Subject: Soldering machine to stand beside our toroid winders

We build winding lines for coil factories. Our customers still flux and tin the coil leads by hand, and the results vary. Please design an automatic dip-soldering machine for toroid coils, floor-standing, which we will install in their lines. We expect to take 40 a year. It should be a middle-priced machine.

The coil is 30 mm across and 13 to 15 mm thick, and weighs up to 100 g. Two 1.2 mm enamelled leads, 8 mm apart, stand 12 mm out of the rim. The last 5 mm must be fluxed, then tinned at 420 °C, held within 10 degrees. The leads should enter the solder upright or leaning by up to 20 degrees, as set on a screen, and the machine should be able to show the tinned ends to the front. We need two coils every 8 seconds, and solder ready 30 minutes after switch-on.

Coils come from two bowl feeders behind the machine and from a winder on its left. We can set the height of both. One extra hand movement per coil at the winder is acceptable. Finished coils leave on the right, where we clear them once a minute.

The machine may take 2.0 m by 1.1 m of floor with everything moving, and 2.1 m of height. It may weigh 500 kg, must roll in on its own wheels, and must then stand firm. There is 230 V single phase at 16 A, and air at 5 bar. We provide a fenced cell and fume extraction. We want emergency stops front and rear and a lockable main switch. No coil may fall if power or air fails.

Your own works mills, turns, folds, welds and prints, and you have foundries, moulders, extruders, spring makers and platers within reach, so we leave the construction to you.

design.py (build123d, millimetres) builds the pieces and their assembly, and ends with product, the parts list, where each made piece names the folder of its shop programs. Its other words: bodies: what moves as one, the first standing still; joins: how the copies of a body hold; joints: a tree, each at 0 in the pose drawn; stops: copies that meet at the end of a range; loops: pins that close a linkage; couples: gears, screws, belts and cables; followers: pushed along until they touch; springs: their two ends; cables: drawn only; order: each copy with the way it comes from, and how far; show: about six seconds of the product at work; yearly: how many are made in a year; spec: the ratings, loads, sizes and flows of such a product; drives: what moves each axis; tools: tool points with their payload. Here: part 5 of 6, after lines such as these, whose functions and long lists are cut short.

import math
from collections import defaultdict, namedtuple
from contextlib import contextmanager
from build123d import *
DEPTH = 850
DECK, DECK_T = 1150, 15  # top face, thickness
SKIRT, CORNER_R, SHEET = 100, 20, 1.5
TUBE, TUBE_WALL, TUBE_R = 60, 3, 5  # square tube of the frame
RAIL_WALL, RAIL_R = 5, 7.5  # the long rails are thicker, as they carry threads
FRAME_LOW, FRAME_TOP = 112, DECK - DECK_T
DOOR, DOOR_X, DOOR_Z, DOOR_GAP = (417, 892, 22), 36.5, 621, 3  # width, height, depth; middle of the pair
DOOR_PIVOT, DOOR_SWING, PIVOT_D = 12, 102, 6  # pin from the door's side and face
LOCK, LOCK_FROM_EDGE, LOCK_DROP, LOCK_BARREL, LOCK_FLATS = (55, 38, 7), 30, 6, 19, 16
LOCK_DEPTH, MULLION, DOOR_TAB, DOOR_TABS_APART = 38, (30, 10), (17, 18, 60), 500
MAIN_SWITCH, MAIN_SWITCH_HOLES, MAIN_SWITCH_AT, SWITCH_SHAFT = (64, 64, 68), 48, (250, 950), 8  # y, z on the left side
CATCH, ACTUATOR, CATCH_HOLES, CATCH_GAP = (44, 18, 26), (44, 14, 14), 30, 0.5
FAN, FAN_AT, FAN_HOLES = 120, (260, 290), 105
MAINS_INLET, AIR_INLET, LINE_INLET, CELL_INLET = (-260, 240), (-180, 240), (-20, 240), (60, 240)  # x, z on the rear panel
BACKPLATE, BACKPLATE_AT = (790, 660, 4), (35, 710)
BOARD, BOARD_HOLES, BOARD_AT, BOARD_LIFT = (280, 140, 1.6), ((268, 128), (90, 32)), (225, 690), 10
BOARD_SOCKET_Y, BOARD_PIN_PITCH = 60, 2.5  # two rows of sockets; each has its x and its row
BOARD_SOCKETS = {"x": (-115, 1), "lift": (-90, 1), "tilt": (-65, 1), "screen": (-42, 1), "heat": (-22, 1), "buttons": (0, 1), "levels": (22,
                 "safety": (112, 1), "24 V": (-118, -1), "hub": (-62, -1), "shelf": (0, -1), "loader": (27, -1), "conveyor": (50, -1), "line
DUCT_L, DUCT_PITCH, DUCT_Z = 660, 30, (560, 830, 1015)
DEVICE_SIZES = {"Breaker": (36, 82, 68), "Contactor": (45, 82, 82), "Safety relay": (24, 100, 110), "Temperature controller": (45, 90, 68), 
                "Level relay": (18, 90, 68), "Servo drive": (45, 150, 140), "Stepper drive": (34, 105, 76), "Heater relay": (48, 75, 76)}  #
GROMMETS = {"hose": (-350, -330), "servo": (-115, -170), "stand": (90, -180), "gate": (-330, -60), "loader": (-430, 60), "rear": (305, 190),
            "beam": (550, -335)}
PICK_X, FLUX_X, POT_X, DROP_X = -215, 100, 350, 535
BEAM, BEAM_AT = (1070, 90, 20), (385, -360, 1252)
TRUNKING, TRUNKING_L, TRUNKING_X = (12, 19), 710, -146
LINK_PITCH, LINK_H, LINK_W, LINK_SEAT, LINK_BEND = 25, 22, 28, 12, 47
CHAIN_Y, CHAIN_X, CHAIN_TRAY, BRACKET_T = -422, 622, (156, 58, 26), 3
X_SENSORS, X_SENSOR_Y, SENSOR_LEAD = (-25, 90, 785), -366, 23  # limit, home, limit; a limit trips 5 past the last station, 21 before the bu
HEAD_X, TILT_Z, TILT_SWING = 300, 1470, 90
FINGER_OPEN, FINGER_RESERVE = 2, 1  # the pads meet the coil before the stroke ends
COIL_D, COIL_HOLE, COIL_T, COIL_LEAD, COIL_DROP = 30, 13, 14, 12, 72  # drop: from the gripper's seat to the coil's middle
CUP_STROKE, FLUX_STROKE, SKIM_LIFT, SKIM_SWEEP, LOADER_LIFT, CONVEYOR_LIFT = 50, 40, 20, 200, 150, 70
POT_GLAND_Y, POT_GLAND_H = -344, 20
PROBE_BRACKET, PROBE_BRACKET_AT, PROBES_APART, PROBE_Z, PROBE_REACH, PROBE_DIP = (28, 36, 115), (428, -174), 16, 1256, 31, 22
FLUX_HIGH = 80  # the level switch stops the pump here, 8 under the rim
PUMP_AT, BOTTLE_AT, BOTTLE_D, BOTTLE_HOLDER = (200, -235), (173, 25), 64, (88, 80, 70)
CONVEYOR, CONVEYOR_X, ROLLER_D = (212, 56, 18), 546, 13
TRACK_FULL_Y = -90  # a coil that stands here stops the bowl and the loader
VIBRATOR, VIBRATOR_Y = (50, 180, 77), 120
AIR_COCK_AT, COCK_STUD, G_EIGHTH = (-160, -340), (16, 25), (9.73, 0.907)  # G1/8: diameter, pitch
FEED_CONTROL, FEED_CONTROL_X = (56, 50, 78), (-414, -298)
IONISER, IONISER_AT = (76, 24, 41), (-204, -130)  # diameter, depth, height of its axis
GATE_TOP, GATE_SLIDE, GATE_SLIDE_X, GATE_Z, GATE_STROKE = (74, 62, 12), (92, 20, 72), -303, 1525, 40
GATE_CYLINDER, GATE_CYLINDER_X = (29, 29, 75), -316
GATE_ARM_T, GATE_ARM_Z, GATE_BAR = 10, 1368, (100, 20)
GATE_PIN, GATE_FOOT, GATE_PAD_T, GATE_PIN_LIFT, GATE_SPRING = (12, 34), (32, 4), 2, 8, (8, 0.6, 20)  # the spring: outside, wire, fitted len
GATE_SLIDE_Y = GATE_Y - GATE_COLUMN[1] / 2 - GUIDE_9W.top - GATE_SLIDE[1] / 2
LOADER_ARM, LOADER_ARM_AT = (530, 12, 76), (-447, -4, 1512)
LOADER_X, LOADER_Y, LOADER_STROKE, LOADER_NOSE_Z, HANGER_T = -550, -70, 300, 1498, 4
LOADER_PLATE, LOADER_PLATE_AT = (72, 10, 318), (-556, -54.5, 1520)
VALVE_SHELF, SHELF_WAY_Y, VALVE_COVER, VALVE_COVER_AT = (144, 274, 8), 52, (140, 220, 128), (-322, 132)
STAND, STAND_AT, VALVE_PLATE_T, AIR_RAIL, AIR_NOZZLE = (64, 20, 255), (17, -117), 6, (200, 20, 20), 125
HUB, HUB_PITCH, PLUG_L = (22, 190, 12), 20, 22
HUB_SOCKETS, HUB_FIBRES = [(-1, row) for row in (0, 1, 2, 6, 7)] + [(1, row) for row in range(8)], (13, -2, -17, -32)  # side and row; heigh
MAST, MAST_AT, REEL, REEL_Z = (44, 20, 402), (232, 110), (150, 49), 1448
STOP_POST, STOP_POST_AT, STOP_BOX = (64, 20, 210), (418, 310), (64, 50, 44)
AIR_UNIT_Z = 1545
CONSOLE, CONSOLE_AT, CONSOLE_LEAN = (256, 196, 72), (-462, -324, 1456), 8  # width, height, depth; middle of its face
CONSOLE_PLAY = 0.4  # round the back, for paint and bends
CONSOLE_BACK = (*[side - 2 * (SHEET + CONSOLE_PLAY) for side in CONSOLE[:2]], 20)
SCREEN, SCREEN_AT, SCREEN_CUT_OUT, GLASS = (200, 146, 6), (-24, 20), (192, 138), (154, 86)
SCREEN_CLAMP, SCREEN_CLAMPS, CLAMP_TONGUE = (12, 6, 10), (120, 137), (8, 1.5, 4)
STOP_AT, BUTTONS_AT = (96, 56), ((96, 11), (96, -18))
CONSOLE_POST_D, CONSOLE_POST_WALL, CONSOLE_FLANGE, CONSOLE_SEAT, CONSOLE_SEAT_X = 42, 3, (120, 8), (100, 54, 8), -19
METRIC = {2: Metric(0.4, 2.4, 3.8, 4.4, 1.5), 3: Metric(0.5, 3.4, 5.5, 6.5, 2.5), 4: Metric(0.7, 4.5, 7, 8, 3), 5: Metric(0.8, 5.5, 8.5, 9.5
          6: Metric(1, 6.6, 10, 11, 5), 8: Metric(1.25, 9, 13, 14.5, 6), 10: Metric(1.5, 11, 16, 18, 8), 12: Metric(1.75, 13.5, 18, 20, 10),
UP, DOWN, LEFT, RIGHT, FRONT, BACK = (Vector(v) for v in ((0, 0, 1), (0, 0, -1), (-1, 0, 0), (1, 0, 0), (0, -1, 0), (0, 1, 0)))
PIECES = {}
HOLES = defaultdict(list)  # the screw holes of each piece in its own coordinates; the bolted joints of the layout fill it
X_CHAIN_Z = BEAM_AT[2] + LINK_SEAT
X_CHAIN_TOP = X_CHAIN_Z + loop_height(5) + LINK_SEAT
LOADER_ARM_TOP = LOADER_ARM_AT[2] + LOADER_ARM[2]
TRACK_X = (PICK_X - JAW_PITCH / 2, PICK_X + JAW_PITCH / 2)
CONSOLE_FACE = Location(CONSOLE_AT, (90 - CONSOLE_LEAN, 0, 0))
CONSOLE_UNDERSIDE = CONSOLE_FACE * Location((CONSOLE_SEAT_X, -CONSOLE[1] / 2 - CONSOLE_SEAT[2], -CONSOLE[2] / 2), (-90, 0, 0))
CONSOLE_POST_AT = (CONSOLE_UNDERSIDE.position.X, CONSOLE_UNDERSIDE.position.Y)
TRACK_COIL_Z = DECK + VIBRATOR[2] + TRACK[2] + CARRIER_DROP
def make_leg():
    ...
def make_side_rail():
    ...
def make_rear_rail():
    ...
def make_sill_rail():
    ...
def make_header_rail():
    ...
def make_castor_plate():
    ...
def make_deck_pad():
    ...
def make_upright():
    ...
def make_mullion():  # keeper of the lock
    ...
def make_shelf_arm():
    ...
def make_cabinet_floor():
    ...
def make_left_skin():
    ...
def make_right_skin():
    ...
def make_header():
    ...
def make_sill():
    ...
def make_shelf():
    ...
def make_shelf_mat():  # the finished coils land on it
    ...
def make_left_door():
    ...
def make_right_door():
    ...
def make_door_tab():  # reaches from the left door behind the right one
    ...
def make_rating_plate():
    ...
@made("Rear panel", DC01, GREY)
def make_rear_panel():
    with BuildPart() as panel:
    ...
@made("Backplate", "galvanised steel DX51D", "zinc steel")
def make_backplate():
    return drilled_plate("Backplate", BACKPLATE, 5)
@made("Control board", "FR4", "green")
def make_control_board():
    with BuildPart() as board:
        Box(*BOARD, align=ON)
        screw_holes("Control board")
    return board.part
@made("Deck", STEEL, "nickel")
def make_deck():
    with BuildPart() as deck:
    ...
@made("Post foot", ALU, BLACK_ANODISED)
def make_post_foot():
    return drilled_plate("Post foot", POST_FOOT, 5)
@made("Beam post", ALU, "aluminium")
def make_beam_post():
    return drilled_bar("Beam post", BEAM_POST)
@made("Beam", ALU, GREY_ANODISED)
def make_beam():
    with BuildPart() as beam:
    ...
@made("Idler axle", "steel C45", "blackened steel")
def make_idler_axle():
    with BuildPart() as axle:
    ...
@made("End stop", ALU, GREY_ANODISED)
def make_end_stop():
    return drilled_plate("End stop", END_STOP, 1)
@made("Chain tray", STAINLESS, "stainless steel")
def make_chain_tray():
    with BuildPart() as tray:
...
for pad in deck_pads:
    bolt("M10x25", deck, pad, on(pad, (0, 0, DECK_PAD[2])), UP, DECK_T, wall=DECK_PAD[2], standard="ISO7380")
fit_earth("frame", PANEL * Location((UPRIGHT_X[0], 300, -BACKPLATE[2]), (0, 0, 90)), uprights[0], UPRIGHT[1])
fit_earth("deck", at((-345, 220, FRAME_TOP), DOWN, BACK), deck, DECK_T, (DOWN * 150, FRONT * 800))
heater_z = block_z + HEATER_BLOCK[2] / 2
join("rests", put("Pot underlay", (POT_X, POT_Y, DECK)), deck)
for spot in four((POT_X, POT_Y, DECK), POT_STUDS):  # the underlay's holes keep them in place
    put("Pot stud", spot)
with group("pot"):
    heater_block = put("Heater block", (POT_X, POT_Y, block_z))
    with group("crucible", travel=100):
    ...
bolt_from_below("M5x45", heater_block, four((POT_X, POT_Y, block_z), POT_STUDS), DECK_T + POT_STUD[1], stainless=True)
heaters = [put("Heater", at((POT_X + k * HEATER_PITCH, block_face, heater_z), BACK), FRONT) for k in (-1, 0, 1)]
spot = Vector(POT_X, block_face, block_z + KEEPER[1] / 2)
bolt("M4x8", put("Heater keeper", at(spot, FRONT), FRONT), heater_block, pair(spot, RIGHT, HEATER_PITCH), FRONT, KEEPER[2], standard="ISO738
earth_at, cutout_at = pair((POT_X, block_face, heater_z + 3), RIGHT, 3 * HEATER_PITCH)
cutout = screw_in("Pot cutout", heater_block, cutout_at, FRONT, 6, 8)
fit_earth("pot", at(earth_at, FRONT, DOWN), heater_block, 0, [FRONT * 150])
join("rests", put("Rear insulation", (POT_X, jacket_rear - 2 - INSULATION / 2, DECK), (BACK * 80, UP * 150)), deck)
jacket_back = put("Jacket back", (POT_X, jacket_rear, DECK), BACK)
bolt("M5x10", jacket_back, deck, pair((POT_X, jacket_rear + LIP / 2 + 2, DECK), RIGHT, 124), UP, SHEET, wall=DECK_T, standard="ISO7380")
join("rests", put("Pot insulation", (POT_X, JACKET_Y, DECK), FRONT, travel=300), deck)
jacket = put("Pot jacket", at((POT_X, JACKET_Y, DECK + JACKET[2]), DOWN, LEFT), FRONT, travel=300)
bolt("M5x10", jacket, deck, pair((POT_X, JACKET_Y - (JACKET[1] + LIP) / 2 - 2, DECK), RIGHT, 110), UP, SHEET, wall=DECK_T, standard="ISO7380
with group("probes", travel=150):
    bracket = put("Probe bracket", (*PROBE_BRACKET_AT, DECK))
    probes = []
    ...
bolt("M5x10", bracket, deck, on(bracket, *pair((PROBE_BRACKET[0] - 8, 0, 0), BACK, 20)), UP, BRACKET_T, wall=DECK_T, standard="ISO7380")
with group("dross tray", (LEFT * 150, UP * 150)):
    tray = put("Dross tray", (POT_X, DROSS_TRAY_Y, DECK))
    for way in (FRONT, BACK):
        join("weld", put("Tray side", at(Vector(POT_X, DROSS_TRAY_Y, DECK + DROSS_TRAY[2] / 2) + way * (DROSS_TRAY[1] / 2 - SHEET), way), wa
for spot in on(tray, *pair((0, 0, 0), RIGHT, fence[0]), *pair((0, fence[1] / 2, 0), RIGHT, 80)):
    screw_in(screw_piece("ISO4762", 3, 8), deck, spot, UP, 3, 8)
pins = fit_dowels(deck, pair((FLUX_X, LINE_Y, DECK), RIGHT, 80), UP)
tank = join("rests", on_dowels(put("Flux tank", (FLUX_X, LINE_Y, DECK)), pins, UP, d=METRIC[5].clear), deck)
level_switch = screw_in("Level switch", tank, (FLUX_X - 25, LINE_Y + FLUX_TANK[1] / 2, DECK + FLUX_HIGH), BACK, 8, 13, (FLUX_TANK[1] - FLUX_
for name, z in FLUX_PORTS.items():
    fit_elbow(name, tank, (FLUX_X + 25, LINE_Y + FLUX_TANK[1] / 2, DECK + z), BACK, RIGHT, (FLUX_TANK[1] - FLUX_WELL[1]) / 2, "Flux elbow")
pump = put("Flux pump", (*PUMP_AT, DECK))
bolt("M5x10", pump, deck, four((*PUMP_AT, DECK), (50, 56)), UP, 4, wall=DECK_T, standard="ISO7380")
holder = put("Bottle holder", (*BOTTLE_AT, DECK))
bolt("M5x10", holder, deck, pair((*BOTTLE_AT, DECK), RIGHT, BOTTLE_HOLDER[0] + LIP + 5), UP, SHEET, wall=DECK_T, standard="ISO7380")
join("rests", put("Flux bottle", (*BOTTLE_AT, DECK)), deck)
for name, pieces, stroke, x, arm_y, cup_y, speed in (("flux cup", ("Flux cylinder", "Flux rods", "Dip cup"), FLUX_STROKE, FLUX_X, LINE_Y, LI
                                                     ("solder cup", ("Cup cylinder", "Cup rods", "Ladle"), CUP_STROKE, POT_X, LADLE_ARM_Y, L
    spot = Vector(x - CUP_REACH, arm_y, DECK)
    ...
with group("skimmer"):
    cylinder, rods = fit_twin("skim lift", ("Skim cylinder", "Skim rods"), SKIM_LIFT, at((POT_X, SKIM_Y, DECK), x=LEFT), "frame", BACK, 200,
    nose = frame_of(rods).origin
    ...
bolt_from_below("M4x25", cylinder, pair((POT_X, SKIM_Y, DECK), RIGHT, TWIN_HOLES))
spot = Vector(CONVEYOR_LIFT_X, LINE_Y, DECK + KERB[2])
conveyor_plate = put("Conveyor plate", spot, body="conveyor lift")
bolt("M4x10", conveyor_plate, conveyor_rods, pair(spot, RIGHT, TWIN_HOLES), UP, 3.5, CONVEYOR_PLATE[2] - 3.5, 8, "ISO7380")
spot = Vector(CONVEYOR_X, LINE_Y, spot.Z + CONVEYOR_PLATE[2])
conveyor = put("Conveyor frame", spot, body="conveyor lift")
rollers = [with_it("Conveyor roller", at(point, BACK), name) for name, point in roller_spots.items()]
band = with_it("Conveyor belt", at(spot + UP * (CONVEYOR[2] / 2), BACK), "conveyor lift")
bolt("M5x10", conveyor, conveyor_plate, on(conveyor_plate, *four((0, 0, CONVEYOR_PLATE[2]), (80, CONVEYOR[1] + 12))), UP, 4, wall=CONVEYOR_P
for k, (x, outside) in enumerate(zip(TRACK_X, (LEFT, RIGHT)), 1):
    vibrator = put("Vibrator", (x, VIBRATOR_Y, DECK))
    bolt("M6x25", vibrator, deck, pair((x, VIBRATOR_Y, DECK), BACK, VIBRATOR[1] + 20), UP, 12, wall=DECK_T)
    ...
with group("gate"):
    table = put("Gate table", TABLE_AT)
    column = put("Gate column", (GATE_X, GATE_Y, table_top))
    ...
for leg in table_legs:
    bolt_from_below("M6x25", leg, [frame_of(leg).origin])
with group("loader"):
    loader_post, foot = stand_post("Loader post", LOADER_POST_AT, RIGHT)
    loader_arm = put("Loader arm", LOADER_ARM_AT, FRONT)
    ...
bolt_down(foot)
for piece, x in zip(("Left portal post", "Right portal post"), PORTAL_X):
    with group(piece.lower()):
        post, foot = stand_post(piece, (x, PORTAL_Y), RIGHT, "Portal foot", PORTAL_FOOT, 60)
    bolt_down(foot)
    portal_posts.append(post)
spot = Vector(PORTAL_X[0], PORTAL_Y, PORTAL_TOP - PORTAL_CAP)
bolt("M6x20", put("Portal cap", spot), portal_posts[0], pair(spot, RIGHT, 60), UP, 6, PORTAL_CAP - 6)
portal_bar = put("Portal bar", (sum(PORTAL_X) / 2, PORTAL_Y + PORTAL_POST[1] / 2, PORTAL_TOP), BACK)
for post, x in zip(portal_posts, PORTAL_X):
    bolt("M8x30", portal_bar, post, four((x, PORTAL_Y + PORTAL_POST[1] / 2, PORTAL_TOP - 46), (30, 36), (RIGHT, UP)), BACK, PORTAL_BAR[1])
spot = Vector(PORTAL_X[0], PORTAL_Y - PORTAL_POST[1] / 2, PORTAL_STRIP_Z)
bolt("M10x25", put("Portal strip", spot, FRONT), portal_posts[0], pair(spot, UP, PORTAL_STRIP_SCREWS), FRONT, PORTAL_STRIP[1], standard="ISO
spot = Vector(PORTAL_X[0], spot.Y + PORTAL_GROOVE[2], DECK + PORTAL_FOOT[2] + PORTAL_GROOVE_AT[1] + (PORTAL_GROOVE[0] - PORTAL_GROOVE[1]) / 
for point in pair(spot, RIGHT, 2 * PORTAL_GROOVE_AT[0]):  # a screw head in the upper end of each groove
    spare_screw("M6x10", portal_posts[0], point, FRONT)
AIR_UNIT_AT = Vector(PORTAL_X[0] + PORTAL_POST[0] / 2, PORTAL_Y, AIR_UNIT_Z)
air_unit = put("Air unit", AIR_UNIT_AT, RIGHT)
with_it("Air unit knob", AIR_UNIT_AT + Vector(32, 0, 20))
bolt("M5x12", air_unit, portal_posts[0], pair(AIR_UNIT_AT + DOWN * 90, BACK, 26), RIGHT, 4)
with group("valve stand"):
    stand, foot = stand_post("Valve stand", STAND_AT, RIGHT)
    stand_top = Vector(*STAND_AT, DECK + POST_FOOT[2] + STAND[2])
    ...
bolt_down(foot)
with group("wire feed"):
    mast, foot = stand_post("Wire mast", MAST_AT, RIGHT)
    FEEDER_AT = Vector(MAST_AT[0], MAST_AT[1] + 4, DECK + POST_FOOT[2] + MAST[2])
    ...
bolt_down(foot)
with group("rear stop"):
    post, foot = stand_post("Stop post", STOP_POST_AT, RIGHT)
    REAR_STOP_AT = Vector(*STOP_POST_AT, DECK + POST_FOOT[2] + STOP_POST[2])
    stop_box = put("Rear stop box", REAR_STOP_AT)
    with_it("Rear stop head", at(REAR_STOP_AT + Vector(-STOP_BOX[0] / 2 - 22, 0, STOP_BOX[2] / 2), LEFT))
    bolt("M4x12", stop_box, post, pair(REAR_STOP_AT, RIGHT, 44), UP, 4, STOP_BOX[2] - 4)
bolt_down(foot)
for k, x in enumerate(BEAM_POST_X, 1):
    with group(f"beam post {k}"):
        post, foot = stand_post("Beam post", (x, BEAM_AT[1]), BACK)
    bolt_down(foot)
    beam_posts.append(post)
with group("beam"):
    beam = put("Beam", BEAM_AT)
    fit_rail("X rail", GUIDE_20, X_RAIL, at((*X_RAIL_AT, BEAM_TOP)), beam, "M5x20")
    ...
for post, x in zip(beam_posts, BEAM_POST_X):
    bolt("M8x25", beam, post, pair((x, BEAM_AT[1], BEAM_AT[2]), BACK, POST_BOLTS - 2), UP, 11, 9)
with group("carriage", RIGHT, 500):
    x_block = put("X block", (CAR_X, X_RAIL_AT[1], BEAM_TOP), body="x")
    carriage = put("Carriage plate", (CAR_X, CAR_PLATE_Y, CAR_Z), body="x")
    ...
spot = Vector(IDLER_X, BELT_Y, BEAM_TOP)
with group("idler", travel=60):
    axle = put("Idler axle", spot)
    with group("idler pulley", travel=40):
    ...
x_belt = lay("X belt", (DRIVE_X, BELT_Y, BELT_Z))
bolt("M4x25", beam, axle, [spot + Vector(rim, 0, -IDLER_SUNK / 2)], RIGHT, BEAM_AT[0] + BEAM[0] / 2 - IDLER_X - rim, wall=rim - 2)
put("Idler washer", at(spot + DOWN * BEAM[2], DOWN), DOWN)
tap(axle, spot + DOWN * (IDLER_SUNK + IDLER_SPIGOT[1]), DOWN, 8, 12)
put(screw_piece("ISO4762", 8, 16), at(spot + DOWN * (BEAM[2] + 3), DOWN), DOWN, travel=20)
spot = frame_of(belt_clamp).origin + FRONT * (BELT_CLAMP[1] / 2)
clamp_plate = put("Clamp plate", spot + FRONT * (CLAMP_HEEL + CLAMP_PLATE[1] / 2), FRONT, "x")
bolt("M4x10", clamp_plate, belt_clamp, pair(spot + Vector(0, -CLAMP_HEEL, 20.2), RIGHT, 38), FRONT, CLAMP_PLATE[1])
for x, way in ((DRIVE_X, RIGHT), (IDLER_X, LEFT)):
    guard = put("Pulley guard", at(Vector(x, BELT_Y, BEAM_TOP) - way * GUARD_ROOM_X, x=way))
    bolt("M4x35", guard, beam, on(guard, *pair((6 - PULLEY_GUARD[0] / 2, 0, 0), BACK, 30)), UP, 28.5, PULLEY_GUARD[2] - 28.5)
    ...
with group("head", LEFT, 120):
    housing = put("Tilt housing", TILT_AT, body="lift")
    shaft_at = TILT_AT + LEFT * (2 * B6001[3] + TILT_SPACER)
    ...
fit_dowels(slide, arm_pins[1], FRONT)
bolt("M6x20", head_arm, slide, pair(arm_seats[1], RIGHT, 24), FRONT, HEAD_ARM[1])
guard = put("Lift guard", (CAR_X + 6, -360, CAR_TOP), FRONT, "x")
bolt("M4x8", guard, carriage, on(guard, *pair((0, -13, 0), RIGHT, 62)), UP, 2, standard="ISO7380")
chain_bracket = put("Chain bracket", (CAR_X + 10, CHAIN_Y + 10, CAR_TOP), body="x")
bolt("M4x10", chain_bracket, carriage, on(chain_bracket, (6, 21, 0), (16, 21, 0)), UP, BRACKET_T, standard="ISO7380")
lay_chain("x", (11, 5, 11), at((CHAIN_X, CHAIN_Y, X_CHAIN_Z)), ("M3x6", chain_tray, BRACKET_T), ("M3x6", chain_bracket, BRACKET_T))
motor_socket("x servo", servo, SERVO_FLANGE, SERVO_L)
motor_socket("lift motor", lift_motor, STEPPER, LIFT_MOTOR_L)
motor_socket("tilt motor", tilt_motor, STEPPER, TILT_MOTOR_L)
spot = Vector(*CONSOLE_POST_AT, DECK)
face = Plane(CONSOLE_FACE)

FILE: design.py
with group("console"):
    flange = put("Console flange", spot)
    post = join("weld", put("Console post", spot + UP * CONSOLE_FLANGE[1]), flange)
    seat = join("weld", put("Console seat", CONSOLE_UNDERSIDE), post)
    console = put("Console housing", CONSOLE_FACE * Rot(0, 180, 0), face.y_dir)
    bolt("M5x8", console, seat, on(seat, *four((0, 0, CONSOLE_SEAT[2]), (80, 20))), face.y_dir, SHEET, wall=CONSOLE_SEAT[2], standard="ISO7380",
         opening=(face.y_dir * 40, face.z_dir * -70))
    screen = put("Screen", CONSOLE_FACE * Pos(*SCREEN_AT), face.z_dir)
    join("glue", with_it("Screen glass", CONSOLE_FACE * Pos(*SCREEN_AT)), screen)
    for point in four((0, 0, -19.8), SCREEN_CLAMPS):
        clamp_at = CONSOLE_FACE * Pos(*SCREEN_AT) * Location(point, (0, 0, 180 * (point.Y < 0)))
        clamp = put("Screen clamp", clamp_at, (Plane(clamp_at).y_dir * 1.6, face.z_dir * -90))
        mouth, head = on(clamp, (0, SCREEN_CLAMP[1] / 2, 0), (0, SCREEN_CLAMP[1] / 2, -point.Z - SHEET - 20))
        tap(clamp, mouth, -face.z_dir, 3, wall=SCREEN_CLAMP[2])
        put(screw_piece("ISO4762", 3, 20), at(head, -face.z_dir), -face.z_dir, travel=90)
    put("Stop switch", CONSOLE_FACE * Pos(*STOP_AT), face.z_dir)
    with_it("Stop head", CONSOLE_FACE * Pos(*STOP_AT, 8))
    put("Stop nut", CONSOLE_FACE * Pos(*STOP_AT, -SHEET - 6), -face.z_dir)
    for point in BUTTONS_AT:
        put("Push button", CONSOLE_FACE * Pos(*point), face.z_dir)
        put("Button nut", CONSOLE_FACE * Pos(*point, -SHEET - 3), -face.z_dir)
    with group("console back", -face.z_dir, 150):
        console_back = put("Console back", CONSOLE_FACE * Pos(0, 0, -CONSOLE[2]))
        back_screws = [(way, on(console_back, *pair(way * (CONSOLE_BACK[0] / 2) + UP * 13, BACK, 120))) for way in (LEFT, RIGHT)]
        back_screws.append((-face.y_dir, on(console_back, *pair((0, -CONSOLE_BACK[1] / 2, 13), RIGHT, 190))))
        for way, points in back_screws:
            for point in points:
                hole(console_back, "clear", point, -way, 4.2, SHEET)
                join("press", put("Clinch nut", at(point - way * SHEET, -way), (way * -5, face.z_dir * 30)), console_back)
    for way, points in back_screws:
        bolt("M3x6", console, console_back, [point + way * CONSOLE_PLAY for point in points], way, SHEET, standard="ISO7380", nuts=True)
bolt("M6x20", flange, deck, four(spot, (68, 68)), UP, CONSOLE_FLANGE[1], wall=DECK_T)

# Doors on hidden pins: the lock's cam hooks behind the mullion, and the right door holds the left one by its tabs
sill_rail, header_rail = rails[0, -1]
CATCHES_AT = pair((DOOR_X, DOOR[2] + (CATCH[1] - DEPTH) / 2, FRAME_TOP - TUBE), RIGHT, 90)
for piece, side, spot in zip(("Left door", "Right door"), (-1, 1), CATCHES_AT):
    bolt("M4x30", put("Door catch", at(spot, DOWN), DOWN, travel=40), header_rail, pair(spot, RIGHT, CATCH_HOLES), DOWN, CATCH[2] - 1, 1, wall=RAIL_WALL)
    name, pivot = piece.lower(), Vector(DOOR_X + side * (DOOR[0] + DOOR_GAP / 2 - DOOR_PIVOT), DOOR_PIVOT - DEPTH / 2, 0)
    put("Door washer", pivot + UP * (FRAME_LOW + TUBE), FRONT)
    put("Door spacer", at(pivot + UP * (FRAME_TOP - TUBE), DOWN), (DOWN * 30, FRONT * 60))
    with group(name, FRONT, 100):
        leaf = put(piece, at((DOOR_X + side * (DOOR[0] + DOOR_GAP) / 2, -DEPTH / 2, DOOR_Z), BACK, LEFT * side), body=name)
        stud_at = at((pivot.X - side * 40, SHEET - DEPTH / 2, 240), BACK, UP)
        join("weld", put("Earth stud", stud_at, BACK, name), leaf)
        fit_earth_nut(name, stud_at * Pos(0, 0, 1), name)
        seat = Vector(spot.X, DOOR[2] - CATCH_GAP - (ACTUATOR[1] + DEPTH) / 2, DOOR_Z + DOOR[1] / 2 - SHEET)
        bolt("M3x8", leaf, put("Door actuator", at(seat, DOWN), BACK, name), pair(seat, RIGHT, CATCH_HOLES), UP, SHEET, standard="ISO7380")
        if side > 0:
            lock_at = at((DOOR_X + DOOR_GAP / 2 + LOCK_FROM_EDGE, -DEPTH / 2, DOOR_Z - LOCK_DROP), FRONT)
            put("Lock body", lock_at, FRONT, name)
            put("Lock nut", lock_at * Pos(0, 0, -SHEET - 4), BACK, name)
        else:
            for point in pair((DOOR_X - DOOR_GAP / 2 - SHEET, DOOR[2] + 2 - DEPTH / 2, DOOR_Z), UP, DOOR_TABS_APART):
                join("weld", put("Door tab", point, BACK, name), leaf)
    for rail, z, way in ((sill_rail, FRAME_LOW + TUBE, UP), (header_rail, FRAME_TOP - TUBE, DOWN)):
        tap(rail, pivot + UP * z, way, 5, wall=RAIL_WALL)
        put("Door pin", at(pivot + UP * z, way), way, travel=100)
    unlocked = {"lock": 90} if side > 0 else {"lock": 90, "right door": DOOR_SWING}
    axis(name, "hinge", "frame", pivot + UP * DOOR_Z, UP * side, (0, DOOR_SWING), holds_by="hand", after=unlocked)  # shut, it is held by its magnet
put("Lock cam", lock_at, (BACK * 60, DOWN * 350, BACK * 900), "lock")
axis("lock", "hinge", "right door", lock_at.position, FRONT, (0, 90), holds_by=["Lock cam-1", "Lock body-1"])

# The rear panel
with group("rear panel", BACK, 100):
    rear_panel = put("Rear panel", (DOOR_X, DEPTH / 2, SKIRT))
    spot = Vector(FAN_AT[0], DEPTH / 2 - SHEET, FAN_AT[1])
    bolt("M4x10", rear_panel, put("Fan", at(spot, FRONT), FRONT), four(spot, (FAN_HOLES,) * 2, (RIGHT, UP)), BACK, SHEET)
    spot = Vector(-80, DEPTH / 2 - SHEET, 220)
    bolt("M5x10", rear_panel, rear_panel, [spot], BACK, SHEET, standard="ISO7380", stainless=True, nuts=True)
    fit_earth_nut("rear panel", at(spot, FRONT, UP))
    for x, z in (MAINS_INLET, AIR_INLET, LINE_INLET, CELL_INLET):
        put("Gland", at((x, DEPTH / 2, z), BACK), BACK)
        put("Gland nut", at((x, DEPTH / 2 - SHEET, z), FRONT), FRONT)
for rail, z in zip(rails[0, 1], rail_z):
    bolt("M5x8", rear_panel, rail, [(DOOR_X + x, DEPTH / 2 - SHEET, z) for x in (-380, 0, 380)], BACK, SHEET, wall=RAIL_WALL, standard="ISO7380")

for name, piece in PIECES.items():
    tapped = [{"male": False, "d": h.d, "pitch": METRIC[h.d].pitch, "from": list(h.mouth), "to": list(h.mouth + h.way * h.depth)} for h in HOLES[name] if h.kind == "tap"]
    if tapped:
        piece["threads"] = piece.get("threads", []) + tapped


# ---------------------------------------------------------------- Cables and air tubes

# Where two tubes or leads end on one port, a Y connector joins them
CABLES, LANES = [], defaultdict(int)
MAINS, MOTOR, SIGNAL, EARTH, BRAID = "black rubber", "#4a5f8e rubber", "#d8d4dc rubber", "#9fb52e rubber", "#e6e0cc rubber"
PINK, BLUE, LILAC, DARK = "#e3919b plastic", "#5877b8 plastic", "#b9b4dc plastic", "#2c2a30 rubber"


def cable(d, finish, *route):
    """Straight runs with rounded corners. A name in the route is the body that carries the points after it."""
    body, bodies, corners, through = "frame", [], [], []
    for item in route:
        if isinstance(item, str):
            body = item
        elif not corners or (Vector(item) - corners[-1]).length > 0.1:
            bodies.append(body)
            corners.append(Vector(item))
    runs = [b - a for a, b in zip(corners, corners[1:])]
    room = [run.length / (1 if k in (0, len(runs) - 1) else 2) for k, run in enumerate(runs)]
    reach = [0, *[min(3.5 * d if corner.Z < FRAME_TOP else 14 * d, 1.6 * a, 1.6 * b) for corner, a, b in zip(corners[1:], room, room[1:])], 0]
    for k, way in enumerate(run.normalized() for run in runs):
        for end, side in ((k, 1), (k + 1, -1)):
            point = corners[end] + way * (side * min(reach[end], room[k]))
            if end == len(runs) and math.dist(point, through[-1][1]) < d:
                through.pop()
            if not through or math.dist(point, through[-1][1]) >= d:
                through.append([bodies[end], [round(v, 1) for v in point], [round(v, 3) for v in way]])
    CABLES.append({"d": d, "finish": finish, "through": through})


def twin(d, finish, *route):
    """The two leads of a coil, switch or heater, side by side."""
    cable(d, finish, *route)
    middle = CABLES.pop()
    CABLES.extend(middle | {"through": [[body, [round(v + side * 0.3 * d, 1) for v in point], way] for body, point, way in middle["through"]]} for side in (-1, 1))


def out_of(name, straight=16):
    body, point, way = PORTS[name]
    return body, point, point + way * straight


def into(name, straight=16):
    body, point, way = PORTS[name]
    return body, point + way * straight, point


def lane(name, count):
    LANES[name] += 1
    return (LANES[name] - 1) % count


def along_chain(joint, y, z):
    return [item for body, spot in CHAIN_LINKS[joint] for item in (body, (spot * Pos(0, y, z)).position)] + [(CHAIN_LINKS[joint][-1][1] * Pos(2.4 * LINK_PITCH, y, z)).position]


def panel(x, z, depth):
    return (PANEL * Pos(x, z, depth)).position


def terminal(device, side, slot=0, level=0):
    """From a rail device's upper (1) or lower (-1) terminals through a slot into the duct: x, z and depth on the backplate."""
    piece, x = RAIL_DEVICES[device]
    x = BACKPLATE_AT[0] + DUCT_PITCH * (round((x - BACKPLATE_AT[0]) / DUCT_PITCH) + slot)
    return [(x, RAIL_Z + side * DEVICE_SIZES[piece][1] / 2, 15 + 7 * level), (x, DUCT_Z[1 + (side > 0)] + side * 6, 15 + 7 * level)]


def plug(device, row):
    """From a drive's upper (1), middle or lower (-1) plug into the duct."""
    piece, x = DRIVE_ROW[device]
    z, depth, duct = DRIVE_Z + row * DEVICE_SIZES[piece][1] / 3, DEVICE_SIZES[piece][2] + 10, DUCT_Z[row >= 0]
    return [(x + 5, z, depth), (x + 5, z, depth + 38 - 10 * abs(row)), (x + 5, duct - 8 * row, depth + 38 - 10 * abs(row)), (x + 5, duct - 8 * row, 28)]


def supply(name, z):
    x = SUPPLIES[name][1] + 90
    return [(x, SUPPLY_Z + z, 22), (x + 50 - z / 2, SUPPLY_Z + z, 22), (x + 50 - z / 2, DUCT_Z[0] - 45, 75), (x + 50 - z / 2, DUCT_Z[0], 75), (x + 50 - z / 2, DUCT_Z[0], 20)]


def socket(name, pin=0):
    x, side = BOARD_AT[0] + BOARD_SOCKETS[name][0] + pin * BOARD_PIN_PITCH, BOARD_SOCKETS[name][1]
    z, duct = BOARD_AT[1] + side * BOARD_SOCKET_Y, DUCT_Z[side > 0]
    return [(x, z, BOARD_LIFT + BOARD[2]), (x, z, 80), (x, duct, 80), (x, duct, 14 + 6 * lane("sockets", 3))]


def duct_end(x):
    return BACKPLATE_AT[0] + math.copysign(DUCT_L / 2 + 30 + 7 * lane("duct ends", 4), x)


def wire(d, finish, a, b):
    """Between two devices on the backplate, along the ducts and round their ends."""
    x = duct_end(a[-1][0] + b[-1][0])
    round_end = [(x, *a[-1][1:]), (x, *b[-1][1:])] * (abs(a[-1][1] - b[-1][1]) > 50)
    cable(d, finish, *[panel(*p) for p in (*a, *round_end, *b[::-1])])


def under_deck(start, toward):
    x = duct_end(toward)
    return [panel(*p) for p in (*start, (x, *start[-1][1:]), (x, FRAME_TOP - 50, start[-1][2]))]


def up_through(name, height):
    """Side by side with the others in one of the deck's grommets."""
    point = Vector(GROMMETS[name]) + Vector(7, 0).rotate(Axis.Z, 360 / 7 * lane(name, 7))
    return point + UP * (FRAME_TOP - 50), point + UP * (DECK + height)


def to_deck(start, name, height):
    past_cylinder = [(380, GROMMETS[name][1], FRAME_TOP - 50)] * (name == "beam")
    return *under_deck(start, GROMMETS[name][0]), *past_cylinder, *up_through(name, height)


# Mains, earth and the supplies
line_in, load_out = on(main_switch, *[(y, -MAIN_SWITCH_HOLES / 2, z) for y, z in ((-6, 28), (6, 52))])
cable(9, MAINS, (MAINS_INLET[0], 640, 30), (MAINS_INLET[0], 520, 30), (MAINS_INLET[0], 520, MAINS_INLET[1]), (MAINS_INLET[0], line_in.Y, MAINS_INLET[1]), (line_in.X, line_in.Y, MAINS_INLET[1]), line_in)
cable(9, MAINS, load_out, load_out + DOWN * 102, panel(-420, DUCT_Z[1] - 6, 22), *[panel(*p) for p in terminal("breaker", -1, level=1)[::-1]])
for a, b in ((terminal("breaker", 1), terminal("terminals", 1, -2)), (terminal("terminals", 1, 0), terminal("drive contactor", 1)), (terminal("terminals", 1, 1, 1), terminal("heat contactor", 1, 0, 1)),
             (terminal("terminals", -1, 1), supply("24 V", 30)), (terminal("drive contactor", -1), plug("servo drive", -1)), (terminal("drive contactor", -1, 0, 1), supply("48 V", 30)),
             (terminal("heat contactor", -1), plug("heater relay", -1))):
    wire(6, MAINS, a, b)
for name, z in (("lift drive", -10), ("tilt drive", -30)):
    wire(5, MOTOR, supply("48 V", z), plug(name, -1))
for level, (name, turn) in enumerate((("backplate earth", ()), ("frame earth", (panel(-330, 370, 22),)), ("deck earth", (panel(-345, 1060, 60),)))):
    cable(4, EARTH, *[panel(*p) for p in terminal("terminals", -1, -2, level)], panel(-305 - 15 * level, DUCT_Z[1] - 6, 15 + 7 * level), *turn, *into(name, 30))
for level, (name, y) in enumerate((("left door", -300), ("right door", -300), ("rear panel", 300)), 1):
    start, x, end = terminal("terminals", -1, -1, level), PORTS[f"{name} earth"].point.X, duct_end(PORTS[f"{name} earth"].point.X)
    down = [panel(*p) for p in (*start, (end, *start[-1][1:]), (end, 190, start[-1][2] + 30))]
    cable(4, EARTH, *down, (x, y, 190), (x, y, 330), *into(f"{name} earth", 85))

# 24 V, the safety circuit and the signals in the cabinet
for a, b in ((supply("24 V", -20), terminal("control terminals", -1, 2)), (terminal("control terminals", -1, 1), socket("24 V")), (terminal("control terminals", 1, -1), terminal("safety", 1)),
             (terminal("control terminals", 1, 0, 1), terminal("thermostat", 1, 1, 1)), (terminal("safety", 1, 0, 2), terminal("drive contactor", 1, 0, 2)),
             (terminal("safety", 1, 0, 4), terminal("heat contactor", 1, 1)), (terminal("thermostat", -1), plug("heater relay", 0)), (terminal("safety", -1), socket("safety")),
             (terminal("safety", -1, 0, 4), plug("lift drive", 0)), (terminal("thermostat", -1, 0, 2), socket("heat")),
             (terminal("control terminals", 1, 1, 2), terminal("level relay", 1, 0, 2)), (terminal("level relay", -1), socket("levels")),
             (socket("x"), plug("servo drive", 0)), (socket("lift"), plug("lift drive", 0)), (socket("tilt"), plug("tilt drive", 0))):
    wire(4, SIGNAL, a, b)
twin(1.6, SIGNAL, *[panel(*p) for p in terminal("control terminals", -1, 2, 2)], panel(445, DUCT_Z[1] - 6, 29), panel(445, FAN_AT[1], 29), (445, 411, FAN_AT[1]), (FAN_AT[0] + FAN / 2, 411, FAN_AT[1]))
for spot in CATCHES_AT:
    cable(4, SIGNAL, *under_deck(terminal("safety", -1, 0, 1), 1), spot + Vector(0, 60, -8), spot + Vector(0, CATCH[1] / 2, -8))
cable(6, SIGNAL, *[panel(*p) for p in socket("line")[:2]], panel(socket("line")[0][0], LINE_INLET[1], 80), panel(*LINE_INLET, 80), (LINE_INLET[0], 520, LINE_INLET[1]), (LINE_INLET[0], 520, 30), (LINE_INLET[0], 640, 30))
# Two channels to the contact of the cell's gate
cable(6, SIGNAL, *[panel(*p) for p in terminal("safety", -1, 0, 5)], panel(455, DUCT_Z[1] - 6, 50), panel(455, CELL_INLET[1], 20), panel(*CELL_INLET, 20),
      (CELL_INLET[0], 520, CELL_INLET[1]), (CELL_INLET[0], 520, 30), (CELL_INLET[0], 640, 30))

# Up the console's post: screen, emergency stop and buttons
for d, start, offset, (x, y), depth in ((5, socket("screen"), (-6, 0), (SCREEN_AT[0], SCREEN_AT[1] - SCREEN_CUT_OUT[1] / 2 + 0.5), 20), (4, terminal("safety", -1, 0, 2), (0, 6), STOP_AT, 44),
                                       (4, socket("buttons"), (6, 0), BUTTONS_AT[0], 20), (4, socket("buttons"), (0, -6), BUTTONS_AT[1], 20)):
    foot = Vector(CONSOLE_POST_AT) + Vector(offset)
    inside = [(x, y - 20, -depth), (x, y, -depth)] if d == 5 else [(CONSOLE_SEAT_X + offset[0], -62, -36 - offset[1]), (x - 30, -55, -depth - 16), (x, y, -depth - 16), (x, y, -depth)]
    cable(d, SIGNAL, *under_deck(start, -1), foot + UP * (FRAME_TOP - 50), foot + UP * (DECK + 150), (CONSOLE_UNDERSIDE * Pos(*offset, 14)).position, *[face.from_local_coords(p) for p in inside])

# X servo, pot, feeders, conveyor, wire feed and rear stop
for d, row, x in ((6, 1, 4), (5, 0, -4)):
    cable(d, MAINS, *to_deck(plug("servo drive", row), "servo", 108), *[p + RIGHT * x for p in into("x servo", 26)[1:]])


def through_pot_gland(start, x, y, z):
    return *under_deck(start, 1), (POT_X + x, POT_GLAND_Y + y, FRAME_TOP - 50), (POT_X + x, POT_GLAND_Y + y, z)


for heater, x in zip(heaters, (-5, 0, 5)):
    twin(2.2, BRAID, *through_pot_gland(plug("heater relay", 1), x, 3, heater_z), *on(heater, (0, 0, -16), (0, 0, 0)))
twin(2.2, BRAID, *through_pot_gland(terminal("heat contactor", -1, 1), 3, -4, cutout_at.Z), *on(cutout, (0, 0, 42), (0, 0, 14)))
cable(2.5, BRAID, *through_pot_gland(terminal("terminals", -1, 0), -3, -4, heater_z), (earth_at.X, POT_GLAND_Y, heater_z), (earth_at.X, POT_GLAND_Y + 12, DECK + 9), *into("pot earth", 14))
for probe, start in zip(probes, (terminal("thermostat", -1, 1), terminal("level relay", -1, 0, 1))):
    twin(2.2, BRAID, *to_deck(start, "conveyor", PROBE_Z - DECK), *on(probe, (0, 0, -36), (0, 0, -18)))
cable(3, DARK, *to_deck(socket("levels"), "stand", FLUX_HIGH), *on(level_switch, (0, 0, 32), (0, 0, 14)))
for x, track_x in zip(FEED_CONTROL_X, TRACK_X):
    cable(5, MAINS, *to_deck(terminal("drive contactor", -1, 0, 2), "gate", 65), (x - 10, -110, DECK + 65), (x - 10, -150, DECK + 65))
    cable(3, SIGNAL, *to_deck(socket("feeders"), "gate", 85), (x - 10, -95, DECK + 85), (x - 10, -150, DECK + 85))
    cable(5, MAINS, (x + 15, -150, DECK + 55), (x + 15, -70, DECK + 55), (track_x - 37, -10, DECK + 35), (track_x - 37, VIBRATOR_Y, DECK + 35), (track_x - 20, VIBRATOR_Y, DECK + 35))
cable(4, EARTH, *to_deck(terminal("terminals", -1, -1), "gate", 121), *into("table earth"))
cable(4, DARK, *to_deck(socket("motors"), "conveyor", 50), (520, -120, DECK + 50), "conveyor lift", *on(conveyor, (70, 130, 20), (70, 80, 9), (70, CONVEYOR[1] / 2, 9)))
for name, straight, signal in (("valve coil", 60, 1), ("reed in", 10, -1), ("reed out", 10, 0)):  # each lies between +24 V, the first pin, and a pin of its own
    for pin, aside in ((-2, UP * 3), (signal, DOWN * 3)):
        bend, end = (point + aside for point in into(f"conveyor lift {name}", straight)[1:])
        cable(1.6, DARK, *under_deck(socket("conveyor", pin), 1), (bend.X, -150, bend.Z), bend, end)
cable(4, DARK, *to_deck(socket("motors"), "stand", 62), (PUMP_AT[0], PUMP_AT[1] + 75, DECK + 40), (PUMP_AT[0], PUMP_AT[1] + 50, DECK + 40))
cable(4, DARK, *to_deck(socket("motors"), "rear", 40), (MAST_AT[0], MAST_AT[1] + 50, DECK + 90), FEEDER_AT + Vector(0, 46, 15), FEEDER_AT + Vector(0, 30, 15))
cable(4, SIGNAL, *to_deck(terminal("safety", -1, 0, 3), "rear", 70), (320, STOP_POST_AT[1] + 42, DECK + 70), (STOP_POST_AT[0], STOP_POST_AT[1] + 42, DECK + 70), REAR_STOP_AT + Vector(0, 42, 20), REAR_STOP_AT + Vector(0, STOP_BOX[1] / 2, 20))
for name, x, grommet in zip(("x left limit", "x home", "x right limit"), X_SENSORS, ("servo", "servo", "beam")):
    way = [(-35, -215, DECK + 45), (-35, -318, DECK + 45), (x - 24, -322, DECK + 50)][:2 + (x > 0)] if grommet == "servo" else [(590, -325, DECK + 22), (611, -325, DECK + 22), (611, -327, BEAM_AT[2] - 3), (634, -327, BEAM_AT[2] - 3), (740, X_SENSOR_Y, BEAM_AT[2] - 3)]
    cable(2.5, DARK, *to_deck(socket("x sensors"), grommet, 22), *way, (x - SENSOR_LEAD, X_SENSOR_Y, BEAM_AT[2] - 8), *into(name, 12))

# Solder wire from the reel through the feeder into the pot, and flux from the bottle through the pump to the tank and back
cable(2, "zinc steel", (195, MAST_AT[1] + 65, REEL_Z), (195, MAST_AT[1] + 65, REEL_Z + 90), FEEDER_AT + Vector(-14, 50, 10), FEEDER_AT + Vector(-14, 30, 10))
cable(4, BRAID, FEEDER_AT + Vector(16, 0, 20), FEEDER_AT + Vector(16, -24, 20), (250, 88, DECK + 114), (262, -175, DECK + 114), (302, -175, DECK + 114), (302, -175, DECK + 96))
cable(2, "zinc steel", (302, -175, DECK + 96), (302, -175, DECK + 80))
for name, x, depth, y, z, reach in (("flux feed", BOTTLE_AT[0] - 4, 3, -27, 101, 30), ("flux return", BOTTLE_AT[0] + 4, 221, -13, 93, 20)):
    cable(4, LILAC, (x, BOTTLE_AT[1], DECK + depth), (x, BOTTLE_AT[1], DECK + 226), (x, BOTTLE_AT[1], DECK + 252), (x, -30, DECK + 252), (x, -40, DECK + z), *on(pump, (10, y, z), (10, y, 72)))
    cable(4, LILAC, *on(pump, (-10, y, 72), (-10, y, z)), *into(name, reach))

# Air: gland, cock, service unit, distributor rail
def outlet(x, way=FRONT, straight=13):
    point = AIR_RAIL_AT + Vector(x, 0, AIR_RAIL[2] / 2) + way * (AIR_RAIL[2] / 2)
    return point, point + way * straight


cable(8, BLUE, (AIR_INLET[0], 640, 30), (AIR_INLET[0], 520, 30), (AIR_INLET[0], 520, AIR_INLET[1]), (AIR_INLET[0], 120, AIR_INLET[1]), (-480, 60, AIR_INLET[1]), (-480, 60, 1040),
      (*AIR_COCK_AT, 1040), *on(inlet_fitting, (0, 0, 21)))
cable(6, BLUE, *on("Air cock-1", (16, 0, 64), (240, 0, 64)), (-126, -30, DECK + 64), (-126, 30, DECK + 64), (-50, 30, DECK + 110), (-50, 30, AIR_UNIT_Z), AIR_UNIT_AT + Vector(16, 50, 0), AIR_UNIT_AT + Vector(16, 20, 0))
cable(6, BRAID, AIR_UNIT_AT + Vector(64, 0, -20), AIR_UNIT_AT + Vector(64, 0, -70), (0, -84, 1480), (-150, -84, 1500), (-192, -112, 1440), (-185, -117, 1385), (-135, -117, 1395),
      *outlet(10 - AIR_RAIL[0] / 2, LEFT, 30)[::-1])

# The valve stand: supply, cylinders, coils and switches
FORE = STAND_AT[1] - 15
cable(4, PINK, *outlet(-70), (-125, FORE - 8, 1400), (-140, FORE + 4, 1425), *into("flux cup valve P", 18))
cable(4, PINK, *outlet(-50), (-70, FORE - 4, 1470), (-40, FORE, 1522), *into("solder cup valve P", 30))
cable(4, LILAC, *outlet(70), (120, FORE - 6, 1436), *into("skim sweep valve P", 18))
cable(4, LILAC, *outlet(46, straight=15), (60, FORE - 10, 1388), *into("skim lift valve P", 14))
cable(4, BLUE, *outlet(55, DOWN, 16), (54, FORE - 8, 1380), (66, FORE - 8, 1260), *up_through("stand", 70)[::-1], (400, -180, 1010), *into("conveyor lift valve P", 42))
for letter, finish, k in (("A", PINK, 0), ("B", LILAC, 1)):
    cable(4, finish, *out_of(f"flux cup valve {letter}", 22 - 6 * k), (-20, FORE + 6, 1535 - 10 * k), (48 - 8 * k, FORE, 1520 - 10 * k), (54 - 6 * k, FORE, 1225), (40, -170, DECK + 25 + 40 * k),
          (-26, -215, DECK + 10 + 68 * k), *into(f"flux cup {letter}", 17))
    cable(4, finish, *out_of(f"solder cup valve {letter}", 12), (30 - 12 * k, FORE - 4, 1440), (54 - 8 * k, FORE - 6, 1392), (110 - 20 * k, FORE, 1260), (164, -150, DECK + 10 + 88 * k),
          (164, -298, DECK + 10 + 88 * k), (225, -298, DECK + 10 + 80 * k), *into(f"solder cup {letter}"))
    cable(4, finish, *out_of(f"skim sweep valve {letter}", 14), (50, FORE - 8, 1462 + 16 * k), (62, FORE - 4, 1535 - 10 * k), (128 - 6 * k, FORE + 6, 1520 - 10 * k), (122 - 6 * k, FORE + 2, 1280),
          (140, -56 + 6 * k, 1275), (236, -40, 1275), "skim lift", (280, 245 - 225 * k, 1316), *into(f"skim sweep {letter}", 20))
    cable(4, finish, *out_of(f"skim lift valve {letter}", 22 - 7 * k), (130 - 7 * k, -110, DECK + 40), (135, -45, DECK + 10 + 48 * k), (275, -45, DECK + 10 + 48 * k), (285, 110, DECK + 10 + 48 * k),
          *into(f"skim lift {letter}", 21))
    cable(4, finish, *out_of(f"conveyor lift valve {letter}"), (460 - 16 * k, -240, 1103), (520, -240, 1003 + 98 * k), (550, -240, 1003 + 98 * k), *into(f"conveyor lift {letter}", 20))


def hub_socket(row, side=1, straight=12):
    point = on(hub, hub_port(side, row) + RIGHT * (side * PLUG_L))[0]
    return "frame", point + RIGHT * (side * straight), point


def hub_fibre(k):
    return on(hub, (-HUB[0] / 2 - 50, HUB_FIBRES[k], HUB[2] / 2), (-HUB[0] / 2, HUB_FIBRES[k], HUB[2] / 2))


cable(6, SIGNAL, *to_deck(socket("hub"), "stand", 42), (50, -165, DECK + 42), *on(hub, (0, -126, HUB[2] / 2), (0, -HUB[1] / 2, HUB[2] / 2)))
for name, way, side, row in (("flux cup", [(-50, FORE - 4, 1400)], -1, 0), ("solder cup", [(-56, FORE - 4, 1400)], -1, 1), ("skim sweep", [(66, FORE - 4, 1400)], 1, 0), ("skim lift", [], 1, 1)):
    twin(1.6, SIGNAL, *out_of(f"{name} valve coil", 11), *way, *hub_socket(row, side))
twin(1.6, DARK, *on(ioniser, (IONISER[0] / 2, 0, IONISER[2]), (70, 0, IONISER[2])), *hub_socket(2, -1))
twin(1.6, SIGNAL, *to_deck(terminal("safety", 1, 0, 3), "stand", 30), (70, -35, DECK + 60), AIR_UNIT_AT + Vector(88, 0, -20))
for k, end in enumerate(("in", "out")):
    twin(1.6, DARK, *out_of(f"flux cup reed {end}", 25), (-48, -160, 1235 + 20 * k), *hub_socket(7 - k, -1, 18))
    twin(1.6, DARK, *out_of(f"solder cup reed {end}", 47), (120, FORE - 4, 1200 + 40 * k), *hub_socket(7 - k))
    twin(1.6, DARK, *out_of(f"skim lift reed {end}", 12), (390, 40, DECK + 14), (280, -35, DECK + 30), (120, -35, DECK + 30), (80, FORE, 1260), *hub_socket(5 - k))
    twin(1.6, DARK, *out_of(f"skim sweep reed {end}", 10 + 4 * k), (392, 130, 1262), "frame", (392, 130, 1205), (392, 35, 1205), (280, -35, 1215), (120, -35, 1232), (80, FORE, 1300), *hub_socket(3 - k))
    cable(2.2, DARK, *out_of(f"coil there {k + 1}", 14), (TRACK_X[k], -312, DECK + 40), (-175, -150, DECK + 40), (-90, FORE, DECK + 50), *hub_fibre(3 - k))
    cable(2.2, DARK, *out_of(f"track full {k + 1}", 14), *[(-287, TRACK_FULL_Y, DECK + 56), (-130, -100, DECK + 56)] * (1 - k), *hub_fibre(k))


# To the carriage: trunking and drag chain
def to_carriage(lead_in, in_trunking, in_chain):
    y, z = BEAM_AT[1] - (BEAM[1] + TRUNKING[0]) / 2 + in_trunking[0], BEAM_AT[2] + BEAM[2] / 2 + in_trunking[1]
    end = TRUNKING_X + TRUNKING_L
    return (*lead_in, (TRUNKING_X - 45, y, z), (TRUNKING_X + 5, y, z), (end - 5, y, z), (end + 15, y, z), (CHAIN_X - 18, CHAIN_Y + in_chain[0], X_CHAIN_Z + in_chain[1]),
            *along_chain("x", *in_chain), (590 + in_chain[0], -362, X_CHAIN_TOP - LINK_SEAT - in_chain[1]))


air_down = (*outlet(55, DOWN, 20), (60, FORE - 2, 1380), (72, FORE - 2, 1260), *up_through("stand", 60)[::-1], *up_through("hose", 60))
cable(6, BLUE, *to_carriage(air_down, (-1.8, 5.3), (-4, 3.5)), (594, -345, 1395), *into("grip 2 valve P", 26))
cable(6, MOTOR, *to_carriage(to_deck(plug("lift drive", 1), "hose", 52), (1.8, 0.4), (4, 3.5)), (602, -230, 1365), *into("lift motor", 26))
twin(1.6, SIGNAL, *out_of("lift motor"), (580, -188, 1500), *into("lift brake", 22))
cable(4, MOTOR, *to_carriage(to_deck(plug("tilt drive", 1), "hose", 44), (-2.8, -2.6), (-4, -3.5)), (580, -375, 1425), (500, -378, 1425), (455, -378, 1365), (420, -378, 1400),
      "lift", (410, -368, 1515), (377, -158, 1515), *into("tilt motor", 19))
cable(4, MOTOR, *to_carriage(to_deck(socket("carriage"), "hose", 38), (1.5, -6), (4, -3.5)), (594, -325, 1365), *into("carriage splitter 2", 18))
twin(1.6, SIGNAL, *out_of("carriage splitter 3"), (596, -250, 1410), *into("grip 2 valve coil", 14))
for name, z in (("lift home", 2), ("lift limit", -2)):
    cable(2.5, DARK, *out_of("carriage splitter 1", 12), LIFT_LEADS_AT + Vector(34, 0, z), LIFT_LEADS_AT + Vector(6, 0, z), LIFT_LEADS_AT + Vector(-16, 0, z), *into(name, 14))
for lead, d, name, way in ((twin, 1.6, "grip 1 valve coil", []), (cable, 2.5, "tilt home", [(400, -365, 1510)])):  # the inductive sensors have three cores
    lead(d, SIGNAL, *out_of("carriage splitter 3", 26), (600, -368, 1430), (510, -384, 1440), (470, -384, 1380), "lift", *way, *into(name, 22))
cable(4, LILAC, *out_of("grip 2 valve P", 14), (602, -290, 1408), (596, -345, 1470), (518, -350, 1500), (516, -350, 1552), (492, -350, 1552), (490, -366, 1410), (440, -372, 1400),
      "lift", (440, -366, 1440), (484, -352, 1440), *into("grip 1 valve P", 18))
for letter, finish, k in (("A", PINK, 0), ("B", SIGNAL, 1)):
    cable(4, PINK, *out_of(f"grip 2 valve {letter}", 22 + 10 * k), (570, -360, 1470 + 10 * k), (505, -374 - 5 * k, 1500 - 12 * k), (470, -374 - 5 * k, 1410 + 12 * k), (430, -374, 1430),
          "lift", (415, -372, 1530 - 12 * k), (360, -360, 1520 - 12 * k), (372 + 6 * k, -345, 1425), *into(f"grip 2 {letter}", 17 + 6 * k))
    cable(4, finish, *out_of(f"grip 1 valve {letter}", 14 + 7 * k), (416 - 7 * k, -345, 1512), (385, -345, 1535 - 10 * k), (325, -335, 1490), (320 + 8 * k, -335, 1435), *into(f"grip 1 {letter}", 22 + 8 * k))

# Gate and loader: their valves stand under the white cover
def shelf_way(x, height=30):
    return (VALVE_COVER_AT[0] + x, SHELF_WAY_Y, LOADER_ARM_AT[2] - 20), (VALVE_COVER_AT[0] + x, SHELF_WAY_Y, LOADER_ARM_TOP + height)


def to_loader(y):
    return (-440, 40, LOADER_ARM_TOP + LINK_SEAT), (-440, LOADER_ARM_AT[1] - y, LOADER_ARM_TOP + LINK_SEAT), *along_chain("loader", y, 0)


air_across = (*outlet(-65, DOWN, 120), (-135, -90, 1300), (-135, 60, 1310))
cable(4, BLUE, *air_across, (-282, SHELF_WAY_Y, 1330), *shelf_way(40, 50), (-275, 156, 1635), (-280, 156, 1605), *into("gate valve P"))
cable(4, BLUE, *out_of("gate valve P", 13), (-272, 152, 1605), (-272, 226, 1605), *into("loader valve P"))
cable(5, SIGNAL, *to_deck(socket("shelf"), "loader", 200), *shelf_way(-40, 50), *into("shelf splitter 1", 32))
for k, name in enumerate(("gate", "loader")):
    twin(1.6, SIGNAL, *out_of(f"shelf splitter {k + 2}", 22), *into(f"{name} valve coil", 14))
for letter, finish, k in (("A", PINK, 0), ("B", LILAC, 1)):
    cable(4, finish, *out_of(f"gate {letter}", 26 - 7 * k), (-356 + 7 * k, -140, 1570), (-356 + 7 * k, -140, 1320), (-302 - 16 * k, SHELF_WAY_Y, 1320), *shelf_way(20 - 16 * k, 17), *into(f"gate valve {letter}"))
    cable(4, finish, *out_of(f"loader {letter}", 230 - 140 * k), (-344 + 28 * k, -22, LOADER_ARM_AT[2] - 20), *shelf_way(-20 + 10 * k, 62), (-302 - 16 * k, 158, 1645), *into(f"loader valve {letter}"))
for k in (0, 1):
    x, z = LOADER_X + k * LOADER_STROKE, 1600 + k * GATE_STROKE
    twin(1.6, DARK, (GATE_CYLINDER_X + 9, GATE_SLIDE_Y + GATE_CYLINDER[1] / 2, z), (GATE_CYLINDER_X + 9, 4 * k - 144, z), (-335, 4 * k - 144, 1316), (-350, SHELF_WAY_Y, 1316),
         *shelf_way(-28, 58), *into("shelf splitter 2", 40))
    twin(1.6, DARK, (x, -16, 1535), (x, -16, 1504), (-400 + 90 * k, -16, 1496), *shelf_way(-34, 66), *into("shelf splitter 3", 48))
cable(4, DARK, *air_across, (-440, 75, 1330), *to_loader(4), (-500, -20, 1730), (-478, -50, 1780), (-495, -76, 1769), *into("loader grip valve P", 13))
cable(4, DARK, *out_of("loader grip valve P", 12), (-565, -94, 1770), (-565, -94, 1711), *into("loader lift valve P", 13))
cable(4, DARK, *to_deck(socket("loader"), "loader", 200), *to_loader(-4), (-520, -10, 1720), *into("loader splitter 1", 25))
for k, (name, end) in enumerate((("loader lift", "in"), ("loader grip", "out"))):
    twin(1.6, DARK, *out_of(f"loader splitter {k + 2}"), (-485 - 8 * k, -25, 1775 + 35 * k), *into(f"{name} valve coil end", 26 - 4 * k))
    twin(1.6, DARK, *out_of(f"loader splitter {k + 2}", 10), (-500, -30, 1760 + 30 * k), (-503, -84, 1765), (-520, -84, 1722), (-516, -76, 1704 - 152 * k), *into(f"loader lift reed {end}", 0))
for letter, finish, k in (("A", LILAC, 0), ("B", DARK, 1)):
    cable(4, finish, *out_of(f"loader lift valve {letter}", 13), (-573 + 16 * k, -94, 1772), (-584 + 10 * k, -94, 1735 - 160 * k), *into(f"loader lift {letter}", 14))
    y = 4 - 8 * k
    cable(4, finish, *out_of(f"loader grip valve {letter}", 18 - 5 * k), (-505, -80, 1834 - 5 * k), (-478 - 12 * k, -88, 1780), (-508 + 7 * k, -88, 1690), (-508, -88, 1522), (-508, LOADER_PLATE_AT[1] - y, 1522),
          *along_chain("loader lift", y, 0), (-450, -96, 1505), (-470, -90, 1475 - 11 * k), *into(f"loader grip {letter}"))


# ---------------------------------------------------------------- One working cycle

def move(seconds, **values):
    return [{"move": {name.replace("_", " "): value for name, value in values.items()}, "seconds": seconds}]


def jaws(gap, *grippers):
    return {f"{name} {side}": gap for name in grippers or ("grip 1", "grip 2") for side in ("left", "right")}


def run(seconds, **strokes):
    strokes = {name.replace("_", " "): ends for name, ends in strokes.items()}
    count = math.ceil(max(abs(b - a) for name, (a, b) in strokes.items() if name in CHAINS) / LINK_PITCH)
    steps = []
    for n in range(1, count + 1):
        values = {name: a + (b - a) * n / count for name, (a, b) in strokes.items()}
        for name in strokes.keys() & CHAINS.keys():
            drawn, now = chain_headings(CHAINS[name]), chain_headings(CHAINS[name], values[name] if name == "x" else -values[name])
            values |= {f"{name} link {k}": round(now[k] - now[k - 1] - drawn[k] + drawn[k - 1], 3) for k in range(2, len(now) - 2)}
        steps.append({"move": values, "seconds": round(seconds / count, 3), "steady": True})
    return steps


pick, flux, pot, drop = (x - HEAD_X for x in (PICK_X, FLUX_X, POT_X, DROP_X))
on_track = TRACK_COIL_Z - GRIP_AT[0].Z + COIL_DROP
on_coil = TRACK_COIL_Z + COIL_D / 2 - (GATE_ARM_Z - GATE_PIN_LIFT - GATE_PIN[1] - GATE_PAD_T)  # here the gate's pads land; their springs take the rest of the stroke
pressed = GATE_STROKE + on_coil
SHOW = [
    *run(1.0, x=(0, pick), loader=(0, LOADER_STROKE), gate=(0, on_coil)),
    *move(0.1, gate=-GATE_STROKE, gate_pin_1=pressed, gate_pin_2=pressed, **jaws(FINGER_OPEN)),
    *run(0.8, lift=(0, on_track), loader_lift=(0, LOADER_LIFT), skim_sweep=(0, SKIM_SWEEP)),
    *move(0.1, skim_lift=-SKIM_LIFT, **jaws(0), **jaws(FINGER_OPEN, "loader grip")),
    *run(0.8, lift=(on_track, -50), loader_lift=(LOADER_LIFT, 0), skim_sweep=(SKIM_SWEEP, 0)),
    *move(0.05, gate=on_coil, gate_pin_1=0, gate_pin_2=0),
    *run(0.5, x=(pick, flux), skim_lift=(-SKIM_LIFT, 0), gate=(on_coil, 0), loader=(LOADER_STROKE, LOADER_STROKE / 2)),
    *move(0.5, lift=-112, flux_cup=FLUX_STROKE),
    *move(0.5, lift=-50, flux_cup=0),
    *run(0.5, x=(flux, pot), loader=(LOADER_STROKE / 2, 0)),
    *move(1.0, lift=-100, tilt=20, solder_cup=CUP_STROKE),
    *move(0.35, lift=-50, tilt=0, solder_cup=35),
    *move(0.7, tilt=-TILT_SWING, solder_cup=0),
    *run(0.5, x=(pot, drop), tilt=(-TILT_SWING, 0)),
    *move(0.5, lift=-113, conveyor_lift=CONVEYOR_LIFT),
    *move(0.1, **jaws(FINGER_OPEN)),
    *move(0.5, lift=-50, conveyor_lift=0),
    *run(0.4, x=(drop, 0), lift=(-50, 0), conveyor=(0, 360)),
]


def copies(name, shape):
    return [location * shape for location in PLACES[name]]


if __name__ == "__main__":
    assembly = Compound(children=[
        *copies("Leg", make_leg()),  # Leg
        *copies("Side rail", make_side_rail()),  # Side rail
        *copies("Rear rail", make_rear_rail()),  # Rear rail
        *copies("Sill rail", make_sill_rail()),  # Sill rail
        *copies("Header rail", make_header_rail()),  # Header rail
        *copies("Castor plate", make_castor_plate()),  # Castor plate
        *copies("Deck pad", make_deck_pad()),  # Deck pad
        *copies("Upright", make_upright()),  # Upright
        *copies("Mullion", make_mullion()),  # Mullion
        *copies("Shelf arm", make_shelf_arm()),  # Shelf arm
        *copies("Cabinet floor", make_cabinet_floor()),  # Cabinet floor
        *copies("Left skin", make_left_skin()),  # Left skin
        *copies("Right skin", make_right_skin()),  # Right skin
        *copies("Header", make_header()),  # Header
        *copies("Sill", make_sill()),  # Sill
        *copies("Shelf", make_shelf()),  # Shelf
        *copies("Shelf mat", make_shelf_mat()),  # Shelf mat
        *copies("Left door", make_left_door()),  # Left door
        *copies("Right door", make_right_door()),  # Right door
        *copies("Door tab", make_door_tab()),  # Door tab
        *copies("Rating plate", make_rating_plate()),  # Rating plate
